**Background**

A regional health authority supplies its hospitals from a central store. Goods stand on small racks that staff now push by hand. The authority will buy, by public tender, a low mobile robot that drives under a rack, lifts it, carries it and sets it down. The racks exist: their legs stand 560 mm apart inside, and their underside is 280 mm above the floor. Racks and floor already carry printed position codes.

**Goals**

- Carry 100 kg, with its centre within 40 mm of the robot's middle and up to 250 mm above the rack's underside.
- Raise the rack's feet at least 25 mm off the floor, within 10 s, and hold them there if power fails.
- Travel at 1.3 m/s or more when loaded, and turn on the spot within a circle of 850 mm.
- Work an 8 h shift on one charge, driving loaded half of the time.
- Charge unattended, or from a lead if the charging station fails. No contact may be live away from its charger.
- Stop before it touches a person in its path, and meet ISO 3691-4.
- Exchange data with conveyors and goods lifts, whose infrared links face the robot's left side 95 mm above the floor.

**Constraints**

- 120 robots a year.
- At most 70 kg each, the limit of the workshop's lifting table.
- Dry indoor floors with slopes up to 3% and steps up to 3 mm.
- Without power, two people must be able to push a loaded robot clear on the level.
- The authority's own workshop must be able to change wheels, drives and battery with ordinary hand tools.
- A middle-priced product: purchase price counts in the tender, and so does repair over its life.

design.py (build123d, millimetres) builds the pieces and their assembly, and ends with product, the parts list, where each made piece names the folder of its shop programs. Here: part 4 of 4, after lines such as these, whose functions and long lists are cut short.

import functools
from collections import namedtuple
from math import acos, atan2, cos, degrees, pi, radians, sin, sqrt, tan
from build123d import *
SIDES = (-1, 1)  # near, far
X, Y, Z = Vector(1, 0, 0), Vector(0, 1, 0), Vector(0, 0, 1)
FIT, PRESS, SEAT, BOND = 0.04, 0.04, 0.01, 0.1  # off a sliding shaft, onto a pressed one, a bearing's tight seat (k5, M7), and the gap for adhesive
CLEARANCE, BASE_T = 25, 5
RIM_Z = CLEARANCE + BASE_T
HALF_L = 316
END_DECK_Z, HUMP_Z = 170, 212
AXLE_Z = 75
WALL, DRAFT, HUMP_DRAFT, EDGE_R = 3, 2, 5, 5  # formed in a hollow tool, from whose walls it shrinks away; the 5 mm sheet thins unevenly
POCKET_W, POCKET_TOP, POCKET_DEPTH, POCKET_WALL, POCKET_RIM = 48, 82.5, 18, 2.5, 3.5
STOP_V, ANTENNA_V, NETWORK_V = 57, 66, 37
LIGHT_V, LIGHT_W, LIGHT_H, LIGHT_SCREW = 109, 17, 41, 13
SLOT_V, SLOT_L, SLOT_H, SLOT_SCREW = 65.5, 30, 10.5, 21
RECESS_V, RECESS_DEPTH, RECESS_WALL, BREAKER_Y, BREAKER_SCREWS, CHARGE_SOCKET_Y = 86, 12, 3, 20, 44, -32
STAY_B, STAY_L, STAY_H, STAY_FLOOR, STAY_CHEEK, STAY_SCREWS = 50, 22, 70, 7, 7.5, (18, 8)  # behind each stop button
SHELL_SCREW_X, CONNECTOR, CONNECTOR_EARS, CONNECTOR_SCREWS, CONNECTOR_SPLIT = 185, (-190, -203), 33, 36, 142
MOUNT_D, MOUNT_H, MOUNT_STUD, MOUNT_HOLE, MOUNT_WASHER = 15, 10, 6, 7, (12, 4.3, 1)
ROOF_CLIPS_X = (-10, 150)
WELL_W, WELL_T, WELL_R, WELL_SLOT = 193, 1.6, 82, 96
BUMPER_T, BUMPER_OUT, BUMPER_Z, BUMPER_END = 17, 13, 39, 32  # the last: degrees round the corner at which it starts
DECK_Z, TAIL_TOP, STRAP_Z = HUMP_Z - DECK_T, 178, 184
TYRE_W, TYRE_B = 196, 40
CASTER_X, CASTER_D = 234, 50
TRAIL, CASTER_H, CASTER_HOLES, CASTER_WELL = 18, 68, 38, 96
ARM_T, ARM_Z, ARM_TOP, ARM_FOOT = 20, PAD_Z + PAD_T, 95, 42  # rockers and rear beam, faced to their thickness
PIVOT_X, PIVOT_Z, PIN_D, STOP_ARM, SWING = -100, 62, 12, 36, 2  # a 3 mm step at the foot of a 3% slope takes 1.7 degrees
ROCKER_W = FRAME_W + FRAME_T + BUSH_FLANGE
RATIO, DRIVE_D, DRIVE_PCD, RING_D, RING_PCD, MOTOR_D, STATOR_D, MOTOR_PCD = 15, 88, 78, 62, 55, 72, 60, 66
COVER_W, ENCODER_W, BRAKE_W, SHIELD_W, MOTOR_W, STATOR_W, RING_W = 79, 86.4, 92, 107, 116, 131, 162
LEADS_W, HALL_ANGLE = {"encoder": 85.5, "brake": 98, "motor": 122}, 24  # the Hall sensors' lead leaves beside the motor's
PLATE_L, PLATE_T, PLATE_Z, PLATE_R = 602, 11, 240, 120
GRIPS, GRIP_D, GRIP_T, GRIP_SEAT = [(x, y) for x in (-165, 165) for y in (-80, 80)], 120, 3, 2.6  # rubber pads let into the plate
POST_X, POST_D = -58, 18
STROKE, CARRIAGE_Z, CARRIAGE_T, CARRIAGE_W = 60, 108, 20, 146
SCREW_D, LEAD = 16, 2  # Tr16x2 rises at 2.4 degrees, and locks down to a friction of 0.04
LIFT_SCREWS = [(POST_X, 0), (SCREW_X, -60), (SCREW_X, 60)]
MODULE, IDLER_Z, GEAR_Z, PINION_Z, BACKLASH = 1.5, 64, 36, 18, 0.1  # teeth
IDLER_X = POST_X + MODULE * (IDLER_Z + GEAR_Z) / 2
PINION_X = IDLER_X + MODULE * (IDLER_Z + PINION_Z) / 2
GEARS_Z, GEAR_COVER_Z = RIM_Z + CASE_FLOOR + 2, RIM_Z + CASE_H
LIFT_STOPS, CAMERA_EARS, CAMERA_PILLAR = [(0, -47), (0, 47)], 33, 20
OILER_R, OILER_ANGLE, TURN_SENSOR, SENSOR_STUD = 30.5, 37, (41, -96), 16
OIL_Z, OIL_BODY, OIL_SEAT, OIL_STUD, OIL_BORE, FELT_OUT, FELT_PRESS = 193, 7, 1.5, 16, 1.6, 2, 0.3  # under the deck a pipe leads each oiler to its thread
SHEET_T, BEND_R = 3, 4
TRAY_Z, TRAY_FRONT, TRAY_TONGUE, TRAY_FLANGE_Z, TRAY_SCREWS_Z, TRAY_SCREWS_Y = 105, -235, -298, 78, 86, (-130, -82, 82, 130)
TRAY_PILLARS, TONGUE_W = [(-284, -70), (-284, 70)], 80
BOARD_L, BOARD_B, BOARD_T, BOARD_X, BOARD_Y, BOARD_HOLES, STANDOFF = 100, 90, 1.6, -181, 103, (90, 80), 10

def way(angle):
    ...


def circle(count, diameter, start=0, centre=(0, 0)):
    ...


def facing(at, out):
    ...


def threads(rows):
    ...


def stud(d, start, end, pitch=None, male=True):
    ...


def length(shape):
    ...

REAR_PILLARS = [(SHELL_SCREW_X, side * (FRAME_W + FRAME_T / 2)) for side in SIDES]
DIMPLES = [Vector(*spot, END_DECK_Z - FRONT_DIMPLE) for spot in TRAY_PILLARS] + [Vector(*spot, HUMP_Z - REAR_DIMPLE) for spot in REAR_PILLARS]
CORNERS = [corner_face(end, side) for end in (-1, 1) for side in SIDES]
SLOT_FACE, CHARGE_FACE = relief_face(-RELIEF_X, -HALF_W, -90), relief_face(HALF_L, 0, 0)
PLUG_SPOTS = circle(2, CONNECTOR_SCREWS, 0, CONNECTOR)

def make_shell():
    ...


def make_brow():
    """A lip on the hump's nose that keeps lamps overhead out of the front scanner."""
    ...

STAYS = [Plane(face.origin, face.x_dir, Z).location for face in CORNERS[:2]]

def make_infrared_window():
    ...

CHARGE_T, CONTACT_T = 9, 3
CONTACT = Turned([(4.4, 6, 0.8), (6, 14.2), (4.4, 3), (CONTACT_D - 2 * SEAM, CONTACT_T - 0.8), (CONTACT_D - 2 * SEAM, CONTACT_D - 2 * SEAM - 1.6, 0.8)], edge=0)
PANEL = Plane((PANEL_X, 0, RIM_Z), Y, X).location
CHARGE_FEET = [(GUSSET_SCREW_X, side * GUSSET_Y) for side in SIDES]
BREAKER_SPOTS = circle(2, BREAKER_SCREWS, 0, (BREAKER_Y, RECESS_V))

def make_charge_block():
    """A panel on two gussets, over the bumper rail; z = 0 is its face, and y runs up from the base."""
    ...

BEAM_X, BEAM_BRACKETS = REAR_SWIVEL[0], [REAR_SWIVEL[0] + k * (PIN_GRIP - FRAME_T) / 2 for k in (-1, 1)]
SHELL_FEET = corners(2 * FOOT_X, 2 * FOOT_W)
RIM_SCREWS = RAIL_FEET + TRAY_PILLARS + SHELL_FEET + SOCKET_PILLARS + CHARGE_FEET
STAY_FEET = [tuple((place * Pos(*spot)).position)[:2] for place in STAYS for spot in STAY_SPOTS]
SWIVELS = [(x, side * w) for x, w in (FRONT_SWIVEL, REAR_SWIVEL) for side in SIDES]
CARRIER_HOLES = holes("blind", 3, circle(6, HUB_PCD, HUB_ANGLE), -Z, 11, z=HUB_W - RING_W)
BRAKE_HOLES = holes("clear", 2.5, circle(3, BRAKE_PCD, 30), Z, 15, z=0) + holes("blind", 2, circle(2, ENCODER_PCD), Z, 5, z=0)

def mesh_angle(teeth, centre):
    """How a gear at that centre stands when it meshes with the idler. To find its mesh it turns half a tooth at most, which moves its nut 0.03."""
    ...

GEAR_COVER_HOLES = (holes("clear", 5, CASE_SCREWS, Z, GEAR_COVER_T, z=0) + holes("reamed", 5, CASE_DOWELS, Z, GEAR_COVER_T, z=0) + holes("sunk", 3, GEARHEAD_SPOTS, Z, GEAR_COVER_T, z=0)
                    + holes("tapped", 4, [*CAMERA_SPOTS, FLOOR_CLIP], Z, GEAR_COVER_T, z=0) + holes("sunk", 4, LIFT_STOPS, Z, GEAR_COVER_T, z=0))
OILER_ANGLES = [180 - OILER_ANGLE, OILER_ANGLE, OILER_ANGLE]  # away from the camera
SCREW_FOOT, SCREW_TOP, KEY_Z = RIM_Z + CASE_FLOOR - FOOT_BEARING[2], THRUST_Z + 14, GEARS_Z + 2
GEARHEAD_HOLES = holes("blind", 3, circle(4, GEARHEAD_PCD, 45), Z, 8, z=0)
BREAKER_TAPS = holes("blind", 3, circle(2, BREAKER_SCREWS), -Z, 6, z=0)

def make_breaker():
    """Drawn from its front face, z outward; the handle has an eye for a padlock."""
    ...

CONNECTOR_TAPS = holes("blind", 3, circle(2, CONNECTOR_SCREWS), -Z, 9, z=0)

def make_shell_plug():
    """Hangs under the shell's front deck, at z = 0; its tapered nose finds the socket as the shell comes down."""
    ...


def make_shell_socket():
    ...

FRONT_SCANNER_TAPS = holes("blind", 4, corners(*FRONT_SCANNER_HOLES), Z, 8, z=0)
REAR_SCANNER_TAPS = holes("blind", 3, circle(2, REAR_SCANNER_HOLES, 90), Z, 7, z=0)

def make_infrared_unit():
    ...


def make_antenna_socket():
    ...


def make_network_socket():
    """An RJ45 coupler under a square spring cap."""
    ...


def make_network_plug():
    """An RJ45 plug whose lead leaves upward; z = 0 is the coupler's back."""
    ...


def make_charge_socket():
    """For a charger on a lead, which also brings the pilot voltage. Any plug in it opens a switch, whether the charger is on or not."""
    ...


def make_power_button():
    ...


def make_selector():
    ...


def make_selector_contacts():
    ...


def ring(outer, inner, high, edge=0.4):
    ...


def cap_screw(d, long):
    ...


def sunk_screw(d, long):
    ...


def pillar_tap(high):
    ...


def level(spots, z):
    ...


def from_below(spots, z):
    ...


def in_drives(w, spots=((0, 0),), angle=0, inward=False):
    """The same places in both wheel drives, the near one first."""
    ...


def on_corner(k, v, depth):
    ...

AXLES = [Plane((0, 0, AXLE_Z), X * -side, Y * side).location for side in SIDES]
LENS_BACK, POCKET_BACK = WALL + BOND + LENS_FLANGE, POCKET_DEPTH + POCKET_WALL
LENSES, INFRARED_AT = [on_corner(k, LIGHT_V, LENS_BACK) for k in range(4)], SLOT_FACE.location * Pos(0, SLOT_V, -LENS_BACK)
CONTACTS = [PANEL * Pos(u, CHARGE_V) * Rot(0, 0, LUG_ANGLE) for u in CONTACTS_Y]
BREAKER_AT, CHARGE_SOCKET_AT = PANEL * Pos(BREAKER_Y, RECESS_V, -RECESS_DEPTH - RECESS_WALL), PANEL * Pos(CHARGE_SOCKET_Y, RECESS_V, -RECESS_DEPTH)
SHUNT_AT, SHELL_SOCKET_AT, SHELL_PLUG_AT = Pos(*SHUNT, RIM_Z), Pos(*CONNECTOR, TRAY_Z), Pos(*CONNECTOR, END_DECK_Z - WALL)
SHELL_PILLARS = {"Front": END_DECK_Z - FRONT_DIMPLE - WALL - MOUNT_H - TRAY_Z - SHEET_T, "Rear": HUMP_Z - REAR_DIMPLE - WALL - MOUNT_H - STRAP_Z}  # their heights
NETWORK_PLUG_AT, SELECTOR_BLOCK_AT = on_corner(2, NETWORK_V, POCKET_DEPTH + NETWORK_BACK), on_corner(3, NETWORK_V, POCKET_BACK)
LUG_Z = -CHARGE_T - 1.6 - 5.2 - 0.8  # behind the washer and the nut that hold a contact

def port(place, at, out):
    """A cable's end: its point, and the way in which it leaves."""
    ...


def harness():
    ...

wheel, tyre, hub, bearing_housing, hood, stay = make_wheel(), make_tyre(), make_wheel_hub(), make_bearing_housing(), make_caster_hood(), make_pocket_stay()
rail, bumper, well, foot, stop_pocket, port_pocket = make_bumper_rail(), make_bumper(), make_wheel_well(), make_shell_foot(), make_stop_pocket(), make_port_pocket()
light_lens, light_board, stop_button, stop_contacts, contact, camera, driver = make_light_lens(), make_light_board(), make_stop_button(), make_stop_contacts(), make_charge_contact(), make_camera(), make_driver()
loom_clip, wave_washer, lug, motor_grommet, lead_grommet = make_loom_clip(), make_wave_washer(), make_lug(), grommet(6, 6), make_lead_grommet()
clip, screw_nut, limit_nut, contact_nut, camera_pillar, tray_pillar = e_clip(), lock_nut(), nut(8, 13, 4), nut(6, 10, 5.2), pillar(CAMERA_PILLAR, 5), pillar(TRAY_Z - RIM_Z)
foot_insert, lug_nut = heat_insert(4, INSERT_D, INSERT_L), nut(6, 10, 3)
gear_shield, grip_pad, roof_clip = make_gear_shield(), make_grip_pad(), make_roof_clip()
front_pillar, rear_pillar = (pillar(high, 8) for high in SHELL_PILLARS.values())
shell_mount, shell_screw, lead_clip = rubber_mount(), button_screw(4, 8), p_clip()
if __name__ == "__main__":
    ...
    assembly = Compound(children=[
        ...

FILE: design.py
        *[place * sunk_screw(4, 12) for place in from_below(RIM_SCREWS, CLEARANCE)],  # Rim screw
        make_shell(),  # Shell-1
        *[Pos(at) * Pos(0, 0, MOUNT_WASHER[2]) * shell_screw for at in DIMPLES],  # Shell screw
        *[Pos(at) * ring(*MOUNT_WASHER, 0) for at in DIMPLES],  # Shell washer
        *[Pos(at) * Pos(0, 0, -WALL - MOUNT_H) * shell_mount for at in DIMPLES],  # Shell mount
        *[place * sunk_screw(3, 10) for place in level(PLUG_SPOTS, END_DECK_Z)],  # Plug screw
        *[place * front_pillar for place in level(TRAY_PILLARS, TRAY_Z + SHEET_T)],  # Front shell pillar
        *[place * rear_pillar for place in level(REAR_PILLARS, STRAP_Z)],  # Rear shell pillar
        SHELL_SOCKET_AT * make_shell_socket(),  # Shell socket-1
        SHELL_PLUG_AT * make_shell_plug(),  # Shell plug-1
        *[Pos(x, CONNECTOR[1], HUMP_Z - WALL) * roof_clip for x in ROOF_CLIPS_X],  # Roof clip
        make_brow(),  # Brow-1
        *[place * well for place in in_drives(WELL_W)],  # Wheel well
        *[Pos(x, y, RIM_Z) * Rot(0, 0, 0 if y > 0 else 180) * foot for x, y in SHELL_FEET],  # Shell foot
        *[place * foot_insert for place in from_below(SHELL_FEET + CHARGE_FEET, RIM_Z)],  # Foot insert
        *[face.location * stop_pocket for face in CORNERS[:2]],  # Stop pocket
        *[place * stay for place in STAYS],  # Pocket stay
        *[place * ring(9, 4.3, 0.8, 0) for place in level(STAY_FEET, RIM_Z + STAY_FLOOR)],  # Stay washer
        *[place * cap_screw(4, 12) for place in level(STAY_FEET, RIM_Z + STAY_FLOOR + 0.8)],  # Stay screw
        *[face.location * port_pocket for face in CORNERS[2:]],  # Port pocket
        *[on_corner(k, STOP_V, POCKET_DEPTH) * stop_button for k in (0, 1)],  # Stop button
        *[on_corner(k, STOP_V, POCKET_BACK) * stop_contacts for k in (0, 1)],  # Stop contacts
        on_corner(2, ANTENNA_V, POCKET_DEPTH) * make_antenna_socket(),  # Antenna socket-1
        on_corner(2, NETWORK_V, POCKET_DEPTH) * make_network_socket(),  # Network socket-1
        NETWORK_PLUG_AT * make_network_plug(),  # Network plug-1
        on_corner(3, ANTENNA_V, POCKET_DEPTH) * make_power_button(),  # Power button-1
        on_corner(3, NETWORK_V, POCKET_DEPTH) * make_selector(),  # Reset selector-1
        SELECTOR_BLOCK_AT * make_selector_contacts(),  # Selector contacts-1
        *[on_corner(k, ANTENNA_V, POCKET_BACK + 3) * ring(16, 12, 3) for k in (2, 3)],  # Small panel nut
        on_corner(2, NETWORK_V, POCKET_BACK + 4) * ring(28, 22, 4),  # Large panel nut-1
        CHARGE_SOCKET_AT * Pos(0, 0, -RECESS_WALL - 4) * ring(28, 22, 4),  # Large panel nut-2
        *[place * light_lens for place in LENSES],  # Light lens
        *[place * Pos(0, 0, -BOARD_T) * light_board for place in LENSES],  # Light board
        *[place * facing((*spot, -BOARD_T), -Z) * cap_screw(2.5, 8) for place in LENSES for spot in circle(2, 2 * LIGHT_SCREW)],  # Light screw
        INFRARED_AT * make_infrared_window(),  # Infrared window-1
        INFRARED_AT * make_infrared_unit(),  # Infrared unit-1
        *[INFRARED_AT * facing((*spot, -3), -Z) * cap_screw(2.5, 8) for spot in circle(2, 2 * SLOT_SCREW)],  # Infrared screw
        PANEL * make_charge_block(),  # Charge block-1
        BREAKER_AT * make_breaker(),  # Main breaker-1
        *[PANEL * Pos(*spot, -RECESS_DEPTH) * sunk_screw(3, 8) for spot in BREAKER_SPOTS],  # Breaker screw
        CHARGE_SOCKET_AT * make_charge_socket(),  # Charge socket-1
        *[place * Pos(0, 0, -length(CONTACT)) * contact for place in CONTACTS],  # Charge contact
        *[place * Pos(0, 0, -CHARGE_T - 1.6) * ring(12, 6.4, 1.6, 0) for place in CONTACTS],  # Contact washer
        *[place * Pos(0, 0, -CHARGE_T - 1.6 - 5.2) * contact_nut for place in CONTACTS],  # Contact nut
        *[place * Pos(0, 0, LUG_Z) * lug for place in CONTACTS],  # Contact lug
        *[place * Pos(0, 0, LUG_Z - 3) * lug_nut for place in CONTACTS],  # Lug nut
    ])

    def n(name, first, last=None):
        """The names of a run of copies: n("Post", 1, 4)."""
        return [f"{name}-{k}" for k in range(first, (last or first) + 1)]

    def share(name, k, each=1):
        """The copies that belong to the k-th of several like groups."""
        return n(name, k * each + 1, (k + 1) * each)

    def made(material, finish, **more):
        return {"material": material, "finish": finish, **more}

    def bought(name, finish=None, material=None, grams=None, **more):
        return {"bought": name, **{k: v for k, v in (("finish", finish), ("material", material), ("grams", grams)) if v}, **more}

    def put(copies, source=None, travel=40):
        return {"put": [copies] if isinstance(copies, str) else copies, **({"from": source, "travel": travel} if source else {})}

    def group(name, *steps):
        return {"group": name, "steps": list(steps)}

    def joined(how, firsts, seconds):
        return [[a, b, how] for a, b in zip(firsts, [second for second in seconds for _ in range(len(firsts) // len(seconds))])]

    def hinge(name, on, at, axis, **more):
        return {"name": name, "type": "hinge", "on": on, "moves": name, "at": at, "axis": axis, **more}

    ALLOY, SHEET, STEEL, TOUGH, BRONZE = "aluminium 6061-T6", "aluminium 5052-H32", "mild steel S235", "alloy steel 42CrMo4", "phosphor bronze"
    DARK, BLACK, ANODISED = "#2a2a2c paint", "black plastic", "#2a2a2c anodised aluminium"
    CASTER = "swivel caster 50 mm, polyurethane, 60 kg, ball swivel, plate 50 x 50"
    REDUCER = "two-stage planetary reducer set 15:1, 62 mm, 10 N m rated, 30 N m peak"
    MOTOR = "frameless servo motor 60 mm, 48 V 200 W, 0.64 N m, 1.9 N m peak, 3000 rpm, with three Hall sensors"
    BRAKE = "spring-applied brake 48 mm, 24 V 6 W, 0.5 N m"
    LIFT_MOTOR = "servo gearmotor 48 V 100 W, 0.32 N m, 3000 rpm rated and 5000 at most, with encoder and 10:1 planetary gearbox"
    LEAD_SCREW = "lead screw Tr16x2, ends machined, gear seat ground to 8 s6, with bronze flange nut"
    THRUST, OIL_PIPE = "thrust ball bearing 51107, 35x52x12, greased", "oil pipe with an M4 elbow and a felt tip"
    SCANNER = "safety laser scanner with navigation data, 250 degrees, 3 m protective field, two OSSD outputs, warning output, two pairs of field-select inputs, 24 V 8 W"
    pieces = {
        "Base plate": made(STEEL, "#8c8e91 paint"), "Side frame": made(ALLOY, "aluminium"), "Front wall": made(ALLOY, "aluminium"),
        "Mid wall": made(ALLOY, "aluminium"), "Tail wall": made(ALLOY, "aluminium"), "Rocker": made(ALLOY, "aluminium"), "Rear beam": made(ALLOY, "aluminium"),
        "Pivot bracket": made(ALLOY, "aluminium"), "Beam bracket": made(ALLOY, "aluminium"), "Pivot pin": made(TOUGH, "blackened steel"), "Pivot bush": made(BRONZE, "bronze"),
        "Front caster pad": made(STEEL, "zinc steel"), "Rear caster pad": made(STEEL, "zinc steel"),
        "Wheel": made(ALLOY, "#4a4a4c anodised aluminium"), "Tyre": made("rubber NR", "black rubber"), "Wheel hub": made("stainless steel 303", "stainless steel"),
        "Bearing housing": made(ALLOY, "aluminium"), "Motor housing": made(ALLOY, ANODISED),
        "End shield": made(ALLOY, "aluminium"), "Motor cover": made(ALLOY, ANODISED), "Rotor shaft": made(TOUGH, "steel"),
        "Gear case": made(ALLOY, "aluminium"), "Gear cover": made(ALLOY, "aluminium", threads=threads(GEAR_COVER_HOLES)), "Idler gear": made(TOUGH, "steel"),
        "Screw gear": made(TOUGH, "steel"), "Pinion": made(TOUGH, "steel"), "Carriage": made(ALLOY, "aluminium"), "Lift stop": made(ALLOY, "aluminium"),
        "Post": made(TOUGH, "blackened steel"), "Deck": made(ALLOY, "aluminium"), "Guide bush": made(BRONZE, "bronze"), "Guide block": made(ALLOY, ANODISED),
        "Thrust collar": made("stainless steel 303", "stainless steel"), "Lifting plate": made(ALLOY, ANODISED), "Window pad": made(ALLOY, ANODISED),
        "Battery pad": made("foam", "black foam"), "Battery strap": made(SHEET, "aluminium"), "Front tray": made(SHEET, "aluminium"), "Scanner shelf": made(SHEET, "aluminium"),
        "Control board": made("FR4", "green plastic"), "Power board": made("FR4", "green plastic"), "Encoder board": made("FR4", "green plastic"), "Light board": made("FR4", "white plastic"),
        "Bumper rail": made(ALLOY, ANODISED), "Shell": made("ABS", "#cfd0d2 paint"), "Brow": made("PA12", "#3c3c3e plastic"), "Wheel well": made("PA12", "#77787a plastic"),
        "Shell foot": made("PA12", BLACK), "Loom clip": made("PA12", BLACK), "Stop pocket": made("PA12", BLACK), "Port pocket": made("PA12", BLACK), "Charge block": made("PA12", BLACK),
        "Light lens": made("acrylic", "#00e0e0 plastic"), "Infrared window": made("acrylic", "#141216 plastic"), "Charge contact": made("brass C360", "nickel"),
        "Caster hood": made("aluminium 3003-H14", "aluminium"), "Gear shield": made(SHEET, "aluminium"), "Grip pad": made("rubber NBR", "black rubber"), "Pocket stay": made("PA12", BLACK),
    }
    pieces = {name: {"folder": name.lower().replace(" ", "_"), **piece} for name, piece in pieces.items()} | {
        **{f"{name} screw": bought(f"ISO4762 M{size}", "blackened steel") for name, size in {
            "Frame": "5x20", "Pad": "6x25", "Caster": "5x10", "Wheel": "5x10", "Hub": "3x30", "Drive": "4x35", "Brake": "2.5x20", "Encoder": "2x10", "Motor": "3x20",
            "Case": "5x35", "Flange": "4x16", "Post": "8x25", "Block": "5x16", "Window": "4x14", "Camera": "4x12", "Unit": "4x8", "Tail": "4x10", "Strap": "5x14",
            "Tray": "4x10", "Board": "3x8", "Front scanner": "4x10", "Rear scanner": "3x8", "Loom": "4x12", "Stay": "4x12", "Light": "2.5x8", "Infrared": "2.5x8", "Clip": "4x8"}.items()},
        **{f"{name} screw": bought(f"ISO10642 M{size}", "blackened steel") for name, size in {
            "Base": "5x16", "Lift motor": "3x12", "Deck": "4x25", "Plate": "5x10", "Rim": "4x12", "Lift stop": "4x12", "Plug": "3x10", "Breaker": "3x8"}.items()},
        **{name: bought(standard) for name, standard in {
            "Pinion screw": "ISO4026 M3x5", "Pin clip": "DIN6799 9", "Foot insert": "INSERT M4x8", "Loom washer": "ISO7089 M4", "Deck dowel": "ISO2338 4x20",
            "Lock nut": "ISO7040 M8", "Limit nut": "ISO4035 M8x1", "Contact nut": "ISO4032 M6", "Contact washer": "ISO7089 M6",
            "Lug nut": "ISO4035 M6", "Sensor nut": "ISO4035 M5", "Standoff": "STANDOFF M3x10", "Window ring": "ORING 45x2",
            "Stay washer": "ISO7089 M4", "Turn magnet": "MAGNET 4x2", "Shell screw": "ISO7380 M4x8"}.items()},
        **{f"{name} dowel": bought(f"slotted spring pin ISO 8752 {size}", "blackened steel", "spring steel") for name, size in {"Ring": "3x12", "Base": "4x12", "Case": "5x35"}.items()},
        "Contact lug": bought("ring terminal M6, 2.5 mm2, tinned", "nickel", "copper"),
        "Wave washer": bought("wave spring washer for a 22 mm bearing, 21.6x17.5x0.25, free height 2", "blackened steel", "spring steel", flexible=True),
        **{f"{name} bearing {part}": bought(f"BEARING {number}") for name, number in (("Rotor", 6900), ("Foot", 608), ("Head", 6804)) for part in ("inner", "outer")},
        **{f"{name} bearing {part}": bought(f"ball bearing {size}", "steel", "bearing steel 100Cr6", grams / 2)
           for name, size, grams in (("Wheel", "6807-2RS, 35x47x7", 29), ("Idler", "6812-2RS, 60x78x10", 104)) for part in ("inner", "outer")},
        "Thrust bearing race": bought(THRUST, "blackened steel", "bearing steel 100Cr6", 48), "Thrust bearing washer": bought(THRUST, "steel", "bearing steel 100Cr6", 32),
        "Head washer": bought("washer ISO 7093 M8, 24x8.4x2", "zinc steel", "steel"), "Gear key": bought("parallel key DIN 6885 2x2x10", "steel", "steel"),
        "Post key": bought("parallel key DIN 6885 B 5x5x12", "steel", "steel"), "Shell washer": bought("washer ISO 7093 M4, 12x4.3x1", "zinc steel", "steel"),
        "Shell mount": bought("rubber bobbin mount 15x10, 55 Shore A, steel discs with an M4 stud and an M4 nut", "black rubber", "rubber NR", 6,
                              threads=stud(4, 0, -MOUNT_STUD) + stud(4, MOUNT_H, MOUNT_H / 2, male=False)),
        "Lead clip": bought("plastic-coated steel P-clip for a 5 mm cable, M4", BLACK, "steel", 2),
        "Encoder spacer": bought("spacer 4x2.2x4", "brass", "brass"), "Encoder magnet": bought("diametric magnet 5x3", "nickel", "steel"),
        "Camera pillar": bought("hexagon spacer M4x20, male-female", "brass", "brass", threads=stud(4, 0, -5) + stud(4, CAMERA_PILLAR, CAMERA_PILLAR - 10, male=False)),
        "Tray pillar": bought("hexagon spacer M4x75, female-female", "brass", "brass", threads=stud(4, 0, 10, male=False) + stud(4, TRAY_Z - RIM_Z, TRAY_Z - RIM_Z - 10, male=False)),
        **{f"{end} shell pillar": bought(f"hexagon spacer M4x{high}, male-female", "brass", "brass", threads=stud(4, 0, -8) + stud(4, high, high - pillar_tap(high), male=False))
           for end, high in SHELL_PILLARS.items()},
        "Stop sleeve": bought("polyurethane bump sleeve 18x12x24", "#c9a227 plastic", "TPU"), "Hub seal": bought("radial shaft seal 50x62x7", "black rubber", "rubber NBR"),
        "Wiper": bought("rod wiper 18x26x4.5", "black rubber", "rubber NBR"),
        "Motor grommet": bought("push-in cable grommet for an 8 mm hole and a 6 mm cable", "black rubber", "rubber EPDM"),
        "Hall grommet": bought("push-in cable grommet for an 8 mm hole and a 4 mm cable", "black rubber", "rubber EPDM"),
        "Lead grommet": bought("slit push-in cable entry for an 8 mm slot and two 4 mm cables", "black rubber", "rubber EPDM"),
        "Floor glass": bought("toughened glass disc 62x3, anti-reflective", "clear", "glass"), "Roof clip": bought("self-adhesive cable clip for a 20 x 16 bundle", BLACK, "PA6"),
        "Window glass": bought("toughened glass disc 50x3", "clear", "glass"), "Oiler": bought("ball oiler, M4 female", "blackened steel", "steel", 2, threads=stud(4, 0, 6, male=False)),
        "Oil pipe": bought(OIL_PIPE, "brass", "brass", threads=stud(4, OIL_STUD, 4)), "Oil felt": bought(OIL_PIPE, "white felt", "felt"),
        "Caster plate": bought(CASTER, "zinc steel", "steel", 85), "Caster fork": bought(CASTER, "blackened steel", "steel", 120), "Caster wheel": bought(CASTER, "#3d3936 plastic", "PA6", 70),
        "Reducer ring": bought(REDUCER, "blackened steel", "steel", 260), "Reducer carrier": bought(REDUCER, "steel", "steel", 360, threads=threads(CARRIER_HOLES)),
        "Reducer sun": bought(REDUCER, "steel", "steel", 6),
        "Wheel motor stator": bought(MOTOR, "copper", "copper", 240), "Wheel motor rotor": bought(MOTOR, "nickel", "steel", 75),
        "Brake": bought(BRAKE, "blackened steel", "steel", 150, threads=threads(BRAKE_HOLES)), "Brake disc": bought(BRAKE, "steel", "steel", 15),
        "Lift motor": bought(LIFT_MOTOR, DARK, "aluminium", 900, threads=threads(GEARHEAD_HOLES)), "Lift motor shaft": bought(LIFT_MOTOR, "steel", "steel", 20),
        "Lead screw": bought(LEAD_SCREW, "steel", "steel C45", 210, threads=stud(8, SCREW_TOP - SCREW_FOOT, SCREW_TOP - SCREW_FOOT - 12)), "Lead nut": bought(LEAD_SCREW, "bronze", BRONZE, 130),
        "Turn sensor": bought("Hall switch with a flat tongue, 24 V, PNP, M5 stud", BLACK, "PBT-GF30", 8, threads=stud(5, 0, -SENSOR_STUD)),
        "Limit switch": bought("inductive proximity switch M8, 2 mm range on all metals, 24 V, PNP", "nickel", "brass", 12, threads=stud(8, 2, 22, 1)),
        "Camera": bought("code reading camera with ring light, 3 W over its Ethernet cable", DARK, "aluminium", 140),
        "Servo driver": bought("servo driver 48 V, 10 A, 20 A peak, CANopen, with two-channel safe torque off, stop input, ready contact, encoder output, "
                               "and a brake switch with a release input", DARK, "aluminium", 330),
        "Safety relay": bought("configurable two-channel safety relay 24 V, with edge, OSSD, feedback and reset inputs, two speed channels an axis, ramp monitoring, "
                               "field-select outputs, and instant and delayed outputs of 2 A", "#f2c200 plastic", "PC", 290),
        "Shunt regulator": bought("shunt regulator for 48 V, 57 V threshold, with its 3.3 ohm resistor, 40 W, 980 W peak", DARK, "aluminium", 300),
        "Precharge relay": bought("precharge relay 60 V 5 A with a 22 ohm resistor, coil 24 V with diode", BLACK, "PBT-GF30", 45),
        "Shell plug": bought("blind-mate drawer connector, plug, 32 poles, one shielded RJ45 insert and one coaxial, 60 V 3 A", "#77787a plastic", "PBT-GF30", 45, threads=threads(CONNECTOR_TAPS)),
        "Shell socket": bought("blind-mate drawer connector, socket with an insert that floats 2 mm, 60 V 3 A", "#77787a plastic", "PBT-GF30", 55),
        "Charge socket": bought("charging socket, plus, minus and pilot, 60 V 15 A, with a plug-in switch, M22 mount", "nickel", "zinc", 35, threads=stud(22, 0, -12, 1.5)),
        "Computer": bought("fanless navigation computer 24 V 25 W with Wi-Fi, inertial sensor, RS485 and five Ethernet ports", "#3b4652 paint", "aluminium", 950),
        "Speaker": bought("loudspeaker 50 mm, 8 ohm 2 W", BLACK, "ABS", 60), "Main breaker": bought("panel DC circuit breaker 80 V with three linked poles, 30, 15 and 5 A, lockable", BLACK, "PA6", 190, threads=threads(BREAKER_TAPS)),
        "Contactor": bought("DC contactor 60 V 50 A with mirror contact, coil 24 V with diode", "#e4e4e0 plastic", "PBT-GF30", 130),
        "Fuse block": bought("blade fuse block 58 V with return bar, fuses 15, 15, 15 and 7.5 A", BLACK, "PA6", 110), "Charge relay": bought("two-pole DC relay 60 V 20 A with a 15 A fuse, coil 24 V", BLACK, "PBT-GF30", 45),
        "Socket relay": bought("two-pole DC relay 60 V 20 A with a 15 A fuse and a mirror contact, coil 24 V", BLACK, "PBT-GF30", 50),
        "Battery": bought("lithium-ion battery 48 V 25 Ah, 13 x 5 cells 21700, 1170 Wh, 50 A peak, with protection board, thermistor, RS485 and handles", "#27558f paint", "steel", 7000),
        "Front scanner": bought(SCANNER, DARK, "aluminium", 620, threads=threads(FRONT_SCANNER_TAPS)), "Scanner window": bought(SCANNER, "clear", "PC", 12),
        "Scanner cone": bought(SCANNER, "#222224 plastic", "PC", 20), "Scanner cap": bought(SCANNER, "#1c1c1e plastic", "PC", 45),
        "Rear scanner": bought("laser scanner for obstacles with zone outputs, 24 V 4 W", "#2a2a2c plastic", "PC", 130, threads=threads(REAR_SCANNER_TAPS)),
        "Bumper": bought("pressure-sensitive safety edge 17 mm, formed and capped, 8k2 end resistor", "#303032 rubber", "rubber EPDM", 150),
        "Stop button": bought("emergency stop operator 40 mm, twist release, 22 mm mount", "#d8261c plastic", "PC", 25, threads=stud(22, 0, -12, 1.5)),
        "Stop contacts": bought("contact block with panel nut, two break contacts, 24 V 3 A", BLACK, "PA6", 20, threads=stud(22, 0, -11, 1.5, False)),
        "Antenna socket": bought("antenna bulkhead socket, M12 mount", "gold", "brass", 18, threads=stud(12, 0, -10, 1)),
        "Network socket": bought("RJ45 panel socket with spring cap", "#a9a59c paint", "zinc", 40, threads=stud(22, 0, -12, 1.5)),
        "Network plug": bought("RJ45 plug, angled", "blue plastic", "PC", 8),
        "Power button": bought("latching push button 12 mm, 60 V 0.5 A", "stainless steel", "stainless steel", 10, threads=stud(12, 0, -10, 1)),
        "Reset selector": bought("selector operator 22 mm, three positions, sprung to the middle", BLACK, "PA6", 15, threads=stud(22, 0, -12, 1.5)),
        "Selector contacts": bought("contact block with panel nut, one contact for reset and one for brake release, 24 V 3 A", BLACK, "PA6", 35, threads=stud(22, 0, -11, 1.5, False)),
        "Small panel nut": bought("knurled panel nut M12x1", "nickel", "brass", threads=stud(12, 0, 3, 1, False)),
        "Large panel nut": bought("knurled panel nut M22x1.5", BLACK, "PA6", threads=stud(22, 0, 4, 1.5, False)),
        "Infrared unit": bought("infrared data link 24 V 1 W", BLACK, "ABS", 25),
    }

    NAMES, CASTER_NAMES = ("near", "far"), ("front near", "front far", "rear near", "rear far")
    CASTER_ARMS = ("near rocker", "far rocker", "rear beam", "rear beam")

    def parts(k, **each):
        """The k-th group's copies of several pieces, with their number in a group."""
        return [copy for name, count in each.items() for copy in share(name.replace("_", " "), k, count)]

    bodies, joints, couples, joins = {"chassis": ["Base plate-1"]}, [], [], []
    for k, (name, side) in enumerate(zip(NAMES, SIDES)):
        bodies[f"{name} rocker"] = parts(k, Rocker=1, Pivot_bush=2, Front_caster_pad=1, Pad_screw=2, Caster_hood=1, Caster_plate=1, Caster_screw=4, Hub_seal=1, Bearing_housing=1, Wheel_bearing_outer=2,
                                         Drive_screw=6, Reducer_ring=1, Ring_dowel=6, Motor_housing=1, Wheel_motor_stator=1, Rotor_bearing_outer=2, End_shield=1, Brake=1,
                                         Brake_screw=3, Encoder_board=1, Encoder_spacer=2, Encoder_screw=2, Motor_cover=1, Motor_screw=4, Wave_washer=1, Motor_grommet=1, Hall_grommet=1,
                                         Lead_grommet=1)
        bodies[f"{name} wheel"] = parts(k, Wheel=1, Tyre=1, Wheel_screw=4, Wheel_hub=1, Hub_screw=6, Wheel_bearing_inner=2, Reducer_carrier=1)
        bodies[f"{name} rotor"] = parts(k, Rotor_shaft=1, Wheel_motor_rotor=1, Rotor_bearing_inner=2, Reducer_sun=1, Brake_disc=1, Encoder_magnet=1)
        joints += [hinge(f"{name} rocker", "chassis", [PIVOT_X, side * (ROCKER_W + ARM_T / 2), PIVOT_Z], Y, range=[-SWING, SWING], holds_by="load"),
                   hinge(f"{name} wheel", f"{name} rocker", [0, side * (TYRE_W + TYRE_B / 2), AXLE_Z], Y), hinge(f"{name} rotor", f"{name} rocker", [0, side * STATOR_W, AXLE_Z], Y)]
        couples.append({"follows": f"{name} rotor", "drive": f"{name} wheel", "ratio": RATIO, "between": parts(k, Reducer_sun=1, Reducer_carrier=1), "unit": True})
    bodies["rear beam"] = ["Rear beam-1", *n("Pivot bush", 5, 6), *n("Rear caster pad", 1, 2), *n("Pad screw", 5, 8), *n("Caster hood", 3, 4), *n("Caster plate", 3, 4), *n("Caster screw", 9, 16)]
    joints.append(hinge("rear beam", "chassis", [BEAM_X, 0, PIVOT_Z], X, range=[-SWING, SWING], holds_by="load"))
    for k, (name, arm, (x, y)) in enumerate(zip(CASTER_NAMES, CASTER_ARMS, SWIVELS)):
        bodies |= {f"{name} swivel": share("Caster fork", k), f"{name} caster": share("Caster wheel", k)}
        joints += [hinge(f"{name} swivel", arm, [x, y, CASTER_H - 8], Z), hinge(f"{name} caster", f"{name} swivel", [x - TRAIL, y, CASTER_D / 2], Y)]
    bodies["lift"] = ["Carriage-1", *n("Lead nut", 1, 3), *n("Flange screw", 1, 12), *n("Post", 1, 4), *n("Post key", 1, 4), *n("Post screw", 1, 4), "Lifting plate-1", *n("Plate screw", 1, 16),
                      *n("Grip pad", 1, 4), "Window pad-1", "Window ring-1", "Window glass-1", *n("Window screw", 1, 4)]
    joints.append({"name": "lift", "type": "slide", "on": "chassis", "moves": "lift", "at": [POST_X, 0, HUMP_Z], "axis": Z, "range": [0, STROKE]})
    for k, spot in enumerate(LIFT_SCREWS):
        bodies[f"screw {k + 1}"] = parts(k, Lead_screw=1, Screw_gear=1, Gear_shield=1, Gear_key=1, Foot_bearing_inner=1, Head_bearing_inner=1, Head_washer=1, Thrust_bearing_washer=1, Thrust_collar=1, Lock_nut=1)
        joints.append(hinge(f"screw {k + 1}", "chassis", [*spot, GEARS_Z], Z))
    bodies["screw 2"].append("Turn magnet-1")
    bodies |= {"idler": ["Idler gear-1", "Idler bearing outer-1"], "pinion": ["Pinion-1", "Pinion screw-1", "Lift motor shaft-1"]}
    joints += [hinge("idler", "chassis", [IDLER_X, 0, GEARS_Z], Z), hinge("pinion", "chassis", [PINION_X, 0, GEARS_Z], Z)]
    couples += [{"follows": "screw 1", "drive": "lift", "ratio": -360 / LEAD, "between": ["Lead screw-1", "Lead nut-1"], "unit": True},
                {"follows": "idler", "drive": "screw 1", "ratio": -GEAR_Z / IDLER_Z, "between": ["Idler gear-1", "Screw gear-1"]},
                *[{"follows": f"screw {k}", "drive": "idler", "ratio": -IDLER_Z / GEAR_Z, "between": [f"Screw gear-{k}", "Idler gear-1"]} for k in (2, 3)],
                {"follows": "pinion", "drive": "idler", "ratio": -IDLER_Z / PINION_Z, "between": ["Pinion-1", "Idler gear-1"]}]

    joins = [
        *joined("press", n("Pivot bush", 1, 6), [*n("Rocker", 1, 2), "Rear beam-1"]), *joined("overmould", n("Tyre", 1, 2), n("Wheel", 1, 2)),
        *joined("glue", n("Wheel bearing outer", 1, 4), n("Bearing housing", 1, 2)), *joined("press", n("Hub seal", 1, 2), n("Bearing housing", 1, 2)),
        *joined("press", n("Wheel bearing inner", 1, 4), ["Reducer carrier-1", "Wheel hub-1", "Reducer carrier-2", "Wheel hub-2"]),
        *joined("press", n("Rotor bearing inner", 1, 4), n("Rotor shaft", 1, 2)), *joined("press", n("Ring dowel", 1, 12), n("Motor housing", 1, 2)),
        *joined("glue", n("Wheel motor stator", 1, 2), n("Motor housing", 1, 2)), *joined("glue", n("Wheel motor rotor", 1, 2), n("Rotor shaft", 1, 2)),
        *joined("glue", n("Encoder magnet", 1, 2), n("Rotor shaft", 1, 2)),
        *joined("snap", n("Motor grommet", 1, 2), n("Motor housing", 1, 2)), *joined("snap", n("Lead grommet", 1, 2), n("Motor cover", 1, 2)),
        *joined("snap", n("Hall grommet", 1, 2), n("Motor housing", 1, 2)), ["Network plug-1", "Network socket-1", "snap"],
        *joined("press", n("Foot bearing outer", 1, 3) + n("Idler bearing inner", 1) + n("Case dowel", 1, 2), ["Gear case-1"]), ["Idler bearing outer-1", "Idler gear-1", "press"],
        *joined("rests", n("Thrust bearing race", 1, 3), ["Deck-1"]), *joined("press", n("Head bearing outer", 1, 3) + n("Guide bush", 1, 4), ["Deck-1"]),
        *joined("press", n("Thrust bearing washer", 1, 3), n("Thrust collar", 1, 3)),
        *joined("press", n("Screw gear", 1, 3), n("Lead screw", 1, 3)), *joined("press", n("Post", 1, 4), ["Carriage-1"]), *joined("press", n("Base dowel", 1, 16), ["Base plate-1"]),
        ["Turn magnet-1", "Thrust collar-2", "glue"], ["Floor glass-1", "Gear case-1", "glue"], *joined("glue", n("Grip pad", 1, 4), ["Lifting plate-1"]),
        *joined("press", n("Deck dowel", 1, 2), ["Front wall-1", "Mid wall-1"]), *joined("press", n("Wiper", 1, 4), n("Guide block", 1, 2)),
        *joined("press", n("Standoff", 1, 8), ["Front tray-1"]), *joined("press", n("Foot insert", 1, 4), n("Shell foot", 1, 4)), *joined("press", n("Foot insert", 5, 6), ["Charge block-1"]),
        ["Battery pad-1", "Battery strap-1", "glue"], *joined("glue", n("Bumper", 1, 2), n("Bumper rail", 1, 2)),
        *joined("glue", ["Brow-1", *n("Wheel well", 1, 2), *n("Roof clip", 1, 2), *n("Stop pocket", 1, 2), *n("Port pocket", 1, 2), *n("Light lens", 1, 4), "Infrared window-1"], ["Shell-1"]),
    ]

    def bearing(name, k, source, travel=40):
        return put([f"{name} bearing outer-{k}", f"{name} bearing inner-{k}"], source, travel)

    def drive_steps(k):
        """A wheel drive is built on its rocker at the bench, then slid into the frame and pinned."""
        out, name = Y * SIDES[k], NAMES[k]
        one = lambda piece, each=1: share(piece, k, each)
        return [
            group(f"{name} rotor", put(one("Rotor shaft")), put(one("Wheel motor rotor"), -out, 70), bearing("Rotor", 2 * k + 1, -out), bearing("Rotor", 2 * k + 2, out), put(one("Encoder magnet"), -out, 10)),
            group(f"{name} motor", put(one("Motor housing")), put(one("Ring dowel", 6), out, 20), put(one("Wheel motor stator"), -out, 50), put(f"@{name} rotor", -out, 70), put(one("Wave washer"), -out), put(one("End shield"), -out),
                  put(one("Brake") + one("Brake disc"), -out, 30), put(one("Brake screw", 3), -out, 30), put(one("Encoder spacer", 2), -out, 10), put(one("Encoder board"), -out, 10),
                  put(one("Encoder screw", 2), -out, 15), put(one("Motor cover"), -out), put(one("Motor screw", 4), -out, 50), put(one("Motor grommet") + one("Lead grommet"), Z, 30),
                  put(one("Hall grommet"), port(AXLES[k], (0, 0, 0), way(90 + HALL_ANGLE))[1], 30)),
            # Each wheel bearing is pressed on by its inner ring; the outer rings slide into the housing.
            group(f"{name} reducer", put(one("Reducer ring") + one("Reducer carrier") + one("Reducer sun")), bearing("Wheel", 2 * k + 1, out)),
            group(f"{name} hub", put(one("Wheel hub")), bearing("Wheel", 2 * k + 2, -out)),
            group(f"{name} drive", put(one("Rocker")), put(f"Pivot bush-{2 * k + 1}", out, 20), put(f"Pivot bush-{2 * k + 2}", -out, 20), put(one("Front caster pad"), -Z, 20), put(one("Pad screw", 2), Z),
                  put(f"@{name} reducer", out), put(f"@{name} motor", -out, 30), put(one("Bearing housing"), out), put(one("Drive screw", 6), out, 70),
                  put(f"@{name} hub", out, 30), put(one("Hub screw", 6), out), put(one("Hub seal"), out, 20)),
            put(f"@{name} drive", out, 180), put(one("Stop sleeve"), out, 90), put(one("Pivot bracket"), Z, 100), put(n("Base screw", 17 + 2 * k, 18 + 2 * k), -Z, 20),
            put(one("Pivot pin", 2), out, 100), put(one("Pin clip", 2), Z, 160),
            group(f"{name} wheel", put(one("Wheel")), put(one("Tyre"), out, 50)), put(f"@{name} wheel", out, 50), put(one("Wheel screw", 4), out, 20)]

    def corner_steps(k):
        out = CORNERS[k].z_dir
        fittings = ([put(f"Stop button-{k + 1}", out), put(f"Stop contacts-{k + 1}", -out, 20)] if k < 2 else
                    [put(["Antenna socket-1", "Network socket-1"], out, 50), put(["Small panel nut-1", "Large panel nut-1"], -out, 30), put("Network plug-1", -out, 20)] if k == 2 else
                    [put(["Power button-1", "Reset selector-1"], out, 50), put("Small panel nut-2", -out, 30), put("Selector contacts-1", -out, 30)])
        return [group(f"pocket {k + 1}", put(f"Stop pocket-{k + 1}" if k < 2 else f"Port pocket-{k - 1}"), *fittings),
                group(f"light {k + 1}", put(share("Light lens", k)), put(share("Light board", k), -out, 10), put(share("Light screw", k, 2), -out, 15))]

    def inside(copies, out, depth):
        """Into the open underside of the shell, then outward into its opening."""
        return {"put": [copies] if isinstance(copies, str) else copies, "path": [out * -depth, Z * -170]}

    order = [
        put("Base plate-1"), put(n("Base dowel", 1, 16), Z, 20), put(["Front wall-1", "Mid wall-1", "Tail wall-1"], Z, 20), put(n("Base screw", 1, 8), -Z, 20), put(n("Deck dowel", 1, 2), Z, 20),
        *[step for k, side in enumerate(SIDES) for step in (put(share("Side frame", k), Z, 190), put(share("Frame screw", k, 8), Y * side, 30))], put(n("Base screw", 9, 16), -Z, 20),
        group("idler", put("Idler gear-1"), bearing("Idler", 1, -Z, 20)),
        group("lift drive", put("Gear cover-1"), put(["Lift motor-1", "Lift motor shaft-1"], Z, 30), put(n("Lift motor screw", 1, 4), -Z, 30), put("Pinion-1", -Z, 30),
              put("Pinion screw-1", -way(mesh_angle(PINION_Z, (PINION_X, 0))), 130), put(n("Lift stop", 1, 2), Z, 150), put(n("Lift stop screw", 1, 2), -Z)),
        group("gearbox", put("Gear case-1"), put("Floor glass-1", -Z, 10), *[bearing("Foot", k, Z) for k in (1, 2, 3)], put("@idler", Z, 20), put("@lift drive", Z, 20),
              put(n("Camera pillar", 1, 3), Z, 150), put("Camera-1", Z, 150), put(n("Camera screw", 1, 2), Z, 150)),
        put("@gearbox", Z, 190), put(n("Case dowel", 1, 2), Z, 190), put(n("Case screw", 1, 4), Z, 190), put("Speaker-1", Z, 190), put(n("Unit screw", 15, 16), Z, 190),
        put("Lead clip-3", Z, 150), put("Clip screw-3", Z, 150), put(n("Lead clip", 4, 7), -X, 100), put(n("Clip screw", 4, 7), -X, 100),
        *drive_steps(0), *drive_steps(1),
        group("rear beam", put("Rear beam-1"), put("Pivot bush-5", X, 20), put("Pivot bush-6", -X, 20), put(n("Rear caster pad", 1, 2), -Z), put(n("Pad screw", 5, 8), Z)),
        put("Beam bracket-1", Z, 160), put(n("Base screw", 21, 22), -Z, 20), put("@rear beam", Z, 160), put("Stop sleeve-3", X, 90), put("Beam bracket-2", Z, 160), put(n("Base screw", 23, 24), -Z, 20),
        put(n("Pivot pin", 5, 6), X, 100), put(n("Pin clip", 5, 6), Z, 160),
        put(n("Caster hood", 1, 4), -Z, 80), *[put(parts(k, Caster_plate=1, Caster_fork=1, Caster_wheel=1), -Z, 80) for k in range(4)], put(n("Caster screw", 1, 16), -Z, 90),
        # The lift is built and levelled at the bench, hanging from its deck, and goes in and comes out as one; its gears find their mesh in view.
        group("carriage", put("Carriage-1"), *[put(parts(k, Lead_screw=1, Lead_nut=1), -Z, 130) for k in range(3)], put(n("Flange screw", 1, 12), -Z, 90), put(n("Head washer", 1, 3), Z, 50)),
        *[group(f"guide block {k + 1}", put(share("Guide block", k)), put(share("Wiper", k, 2), Z, 10)) for k in (0, 1)],
        group("deck", put("Deck-1"), *[bearing("Head", k, -Z, 20) for k in (1, 2, 3)], put(n("Guide bush", 1, 4), Z), put("@guide block 1", Z, 20), put("@guide block 2", Z, 20), put(n("Block screw", 1, 8), Z, 30),
              put("Camera-2", -Z, 30), put(n("Camera screw", 3, 4), -Z), put(n("Lead clip", 1, 2), -Z), put(n("Clip screw", 1, 2), -Z)),
        # Each thrust bearing is pressed on its collar by its shaft washer.
        *[group(f"collar {k + 1}", put(share("Thrust collar", k)), put(parts(k, Thrust_bearing_race=1, Thrust_bearing_washer=1), -Z)) for k in range(3)],
        group("lift", put("@deck"), put(n("Post", 1, 4), Z, 130), *[put(share("Post key", k, 2), Y * -side, 20) for k, side in enumerate(SIDES)], put("@carriage", -Z, 130), put(n("Post screw", 1, 4), -Z, 90),
              *[{"put": parts(k, Oil_pipe=1, Oil_felt=1), "path": [Z * -20, way(angle) * 90]} for k, angle in enumerate(OILER_ANGLES)], put(n("Oiler", 1, 3), Z, 50),
              *[put(f"@collar {k + 1}", Z, 50) for k in range(3)], put(n("Lock nut", 1, 3), Z),
              put("Turn magnet-1", Z), put("Turn sensor-1", Z, 50), put("Sensor nut-1", -Z, 20), put(n("Gear shield", 1, 3), -Z),
              *[put(share("Gear key", k), way(mesh_angle(GEAR_Z, spot)), 20) for k, spot in enumerate(LIFT_SCREWS)], put(n("Screw gear", 1, 3), -Z)),
        put("@lift", Z, 190), put(n("Deck screw", 1, 8), Z, 60), put(n("Limit switch", 1, 2), -Y, 100), put(n("Limit nut", 1, 2), -Y, 90),
        put([*n("Servo driver", 1, 3), "Shunt regulator-1", "Safety relay-1", "Computer-1"], Z, 220), put(n("Unit screw", 1, 14), Z, 220),
        put(["Precharge relay-1", "Contactor-1", "Fuse block-1", "Charge relay-1", "Socket relay-1"], X, 120),
        group("rear scanner", put("Scanner shelf-1"), put("Rear scanner-1", Z, 50), put(n("Rear scanner screw", 1, 2), -Z, 15)), put("@rear scanner", X, 120), put(n("Tail screw", 1, 12), X, 130),
        group("front tray", put("Front tray-1"), put(n("Standoff", 1, 8), -Z), put(["Control board-1", "Power board-1"], Z, 20), put(n("Board screw", 1, 8), Z, 20),
              put(["Front scanner-1", "Scanner window-1", "Scanner cone-1", "Scanner cap-1"], Z, 30), put(n("Front scanner screw", 1, 4), -Z)),
        put(n("Tray pillar", 1, 4), Z, 220), put(n("Rim screw", 9, 10) + n("Rim screw", 15, 16), -Z, 20), {"put": ["@front tray"], "path": [X * -5, Z * 180]},
        put(n("Front shell pillar", 1, 2) + n("Rear shell pillar", 1, 2), Z, 150), put(n("Shell mount", 1, 4), Z, 90),
        put(n("Tray screw", 3, 6), -X, 220), put("Shell socket-1", Z, 150), put(n("Tray screw", 1, 2), Z, 150),
        group("charge block", put("Charge block-1"), put(n("Foot insert", 5, 6), -Z, 12), put(n("Charge contact", 1, 3), X, 30),
              *[put(n(name, 1, 3), -X, 30) for name in ("Contact washer", "Contact nut", "Contact lug", "Lug nut")],
              put("Charge socket-1", X, 40), put("Large panel nut-2", -X, 30), put("Main breaker-1", -X, 40), put(n("Breaker screw", 1, 2), X, 30)),
        put("@charge block", X, 90), put(n("Rim screw", 17, 18), -Z, 20), *[put(n(name, 1, count), Z, 150) for name, count in (("Pocket stay", 2), ("Stay washer", 4), ("Stay screw", 4))],
        put("Battery-1", Z, 220), group("strap", put("Battery strap-1"), put("Battery pad-1", -Z, 10)), put("@strap", Z, 70), put(n("Strap screw", 1, 2), Z, 80),
        *[put(share(name, k, 2), Y * side) for k, side in enumerate(SIDES) for name in ("Loom clip", "Loom washer", "Loom screw")],
        put("Bumper rail-1", -X, 80), put("Bumper rail-2", X, 80), put(n("Rim screw", 1, 8), -Z, 20), put("Bumper-1", -X, 80), put("Bumper-2", X, 80),
        *[step for k in range(4) for step in corner_steps(k)], *[group(f"foot {k + 1}", put(share("Shell foot", k)), put(share("Foot insert", k), -Z, 12)) for k in range(4)],
        *[put(f"@foot {k + 1}", Z, 200) for k in range(4)], put(n("Rim screw", 11, 14), -Z, 20),
        group("infrared", put("Infrared window-1"), put("Infrared unit-1", -SLOT_FACE.z_dir, 10), put(n("Infrared screw", 1, 2), -SLOT_FACE.z_dir, 30)),
        group("shell", put("Shell-1"), put("Brow-1", Z - X, 20), put(n("Roof clip", 1, 2), -Z, 190), *[inside(share("Wheel well", k), Y * side, 10) for k, side in enumerate(SIDES)],
              *[inside(f"@light {k + 1}", face.z_dir, 10) for k, face in enumerate(CORNERS)][::-1], *[inside(f"@pocket {k + 1}", face.z_dir, 25) for k, face in enumerate(CORNERS)],
              inside("@infrared", SLOT_FACE.z_dir, 10), put("Shell plug-1", -Z, 190), put(n("Plug screw", 1, 2), Z, 60)),
        put("@shell", Z, 230), put(n("Shell washer", 1, 4), Z, 90), put(n("Shell screw", 1, 4), Z, 90),
        group("plate", put("Lifting plate-1"), put(n("Grip pad", 1, 4), Z, 10), put("Window glass-1", -Z, 10), put("Window ring-1", -Z, 10), put("Window pad-1", -Z, 15), put(n("Window screw", 1, 4), -Z, 25)),
        put("@plate", Z, 30), put(n("Plate screw", 1, 16), Z),
    ]

    product = {
        "name": "Lifting mobile robot chassis, 100 kg",
        "yearly": 120,
        "pieces": pieces,
        "bodies": bodies,
        "joins": joins,
        "joints": joints,
        "stops": [{"joint": "lift", "at": 0, "between": ["Carriage-1", "Lift stop-1"]}, {"joint": "lift", "at": STROKE, "between": ["Carriage-1", "Guide bush-2"]},
                  *[{"joint": name, "at": at, "between": [arm, f"Stop sleeve-{k + 1}"]}
                    for k, (name, arm) in enumerate((("near rocker", "Rocker-1"), ("far rocker", "Rocker-2"), ("rear beam", "Rear beam-1"))) for at in (-SWING, SWING)]],
        "couples": couples,
        # Wheels: 0.64 N m (1.9 peak) x 15 x 0.92, at 1.5 m/s. The drivers ramp at 1 m/s2 and cap braking at 9 N m a wheel, 1.5 m/s2 loaded; the peak is for steps.
        # The rated load has its centre within 50 mm of the plate's and 300 mm above it: the rear casters then stay down to 1.8 m/s2. Steps are taken at 0.3 m/s.
        # Lift: 0.32 N m x 20 x 0.85 through Tr16x2 at 21%; 7.5 mm/s is 4500 rpm at a third of that torque. The threads hold the load, oiled or dry.
        # The lift's driver limits it to 4000 N, which one screw and its key bear against a stop. The limit switches act 2 mm early, and the encoder counts off the rest.
        "drives": [*[{"joint": f"{name} wheel", "by": parts(k, Wheel_motor_stator=1, Wheel_motor_rotor=1), "rated": 8.8, "peak": 26, "speed": 1146, "brake": True} for k, name in enumerate(NAMES)],
                   {"joint": "lift", "by": ["Lift motor-1", "Lift motor shaft-1"], "rated": 3000, "peak": 4000, "speed": 7.5}],
        "tools": [{"on": "Lifting plate-1", "at": [0, 0, PLATE_Z + PLATE_T], "payload_kg": 100}],
        "rolls": {"along": X, "wheels": [*[[f"{name} wheel", f"Tyre-{k + 1}"] for k, name in enumerate(NAMES)], *[[f"{name} caster", f"Caster wheel-{k + 1}"] for k, name in enumerate(CASTER_NAMES)]]},
        "carries": [{"on": ["Lifting plate-1"], "newtons": 981}],
        # Breaker, contactor and fuses lie in the plus lead; the minus lead runs past them, and is drawn in the same cable
        # Rails, each cable with both its leads. All three pass the main breaker, whose handle is reached from outside:
        # 48 V, 30 A: battery, breaker, contactor, fuse block, the two wheel drivers (5.3 A, 16 A peak), the lift driver (2.7 A, 8 A peak) and the shunt regulator,
        #   which holds the rail under 57 V when the full battery (54.6 V) refuses charge. The precharge relay bridges the contactor for 0.5 s before it closes.
        # 48 V, 10 A: the dock contacts through the charge relay, or the charging socket through the socket relay, each with its fuse; then the breaker's 15 A pole
        #   and the battery. A charger feeds only its own relay's coil, with 24 V between pilot and minus, and the two meet only on the battery's side:
        #   the bare contacts are dead off the dock, also while the lead charges, and a flat or switched-off robot is charged too.
        #   The socket's plug-in switch and its relay's mirror contact lie in one loop to the safety relay, which keeps torque off and brakes on while that is open.
        # 48 V, 2 A: the breaker's 5 A pole to the power board, which the power button wakes.
        # 24 V, 4 A (3.2 A used) from the power board: computer, both scanners, safety relay and control board. The computer feeds and reads both cameras.
        # 24 V, 0.25 A to each brake: through the safety relay's delayed contact, then through the brake switch of the wheel's own driver. Either applies the brake.
        #   A driver opens its switch when it trips, loses its 48 V, its 24 V or the control board's heartbeat, or is told to park, as for waiting, lifting and docking.
        #   Its ready contact opens with a fault too, and the safety relay then brakes both wheels, so that the robot does not slew.
        # Each driver feeds its motor and reads its encoder. The control board gives the drivers CAN and 24 V for their logic, reads the battery,
        #   both limit switches, the turn sensor, the safety relay's state and the infrared link (to conveyors and lifts alongside), and works lights and speaker.
        # Scanners and stop buttons: the safety relay opens the drivers' stop inputs and watches the motors brake at 1 m/s2, which takes 7.8 N m a wheel loaded down
        #   a 3% slope, and a grip of 0.4 empty. Only at standstill, or after 1.7 s, does it drop the brakes and the safe-torque-off inputs (stop category 1).
        #   Bumpers, a driver's fault or a missed ramp drop them at once. After a button or a bumper the contactor drops with them, and the selector resets it,
        #   but only while the contactor's mirror contact shows it open. Once a shift each motor pulls against its brake, to prove it.
        # From 1.5 m/s the ramp takes 1.13 m, and 1.43 m with all delays. If it is missed, the brakes alone, loaded, downhill and 10% worn, take 1.8 m.
        #   With 0.08 m from scanner to bumper and 0.1 m of the scanner's tolerance that is 2 m; the front field is 2.2 m, and a warning field slows the robot before it.
        # The safety relay alone chooses the front scanner's field, by two antivalent pairs: the short one, 0.35 m, and reversing only up to 0.3 m/s. It has each wheel's
        #   speed twice, from the encoder through the driver and from the motor's Hall sensors by their own lead, and stops the robot if the two differ.
        # Held the other way, the selector has the safety relay feed the brakes and the drivers' release inputs with the torque still off, up to 0.3 m/s, for pushing by hand;
        #   with no supply, 200 N pushes it against them.
        # Run time: 83 W for the 24 V rail and 63 W for driving loaded half of the time take 920 Wh in 8 h, 79% of the battery.
        "cables": harness(),
        "order": order,
        "show": [{"move": {"roll": 300}, "seconds": 1.2}, {"move": {"lift": STROKE}, "seconds": 1.6}, {"move": {"roll": 0}, "seconds": 1.6}, {"move": {"lift": 0}, "seconds": 1.6}],
        "spec": {"size": [2 * (HALF_L + BUMPER_OUT), 494, PLATE_Z + PLATE_T + GRIP_T + BOND - GRIP_SEAT], "grams": 60000,
                 "volts": 48, "run_hours": 8, "loads": [{"on": "Lifting plate-1", "newtons": 981, "way": [0, 0, -1], "at": [0, 0, PLATE_Z + PLATE_T]}]},
    }
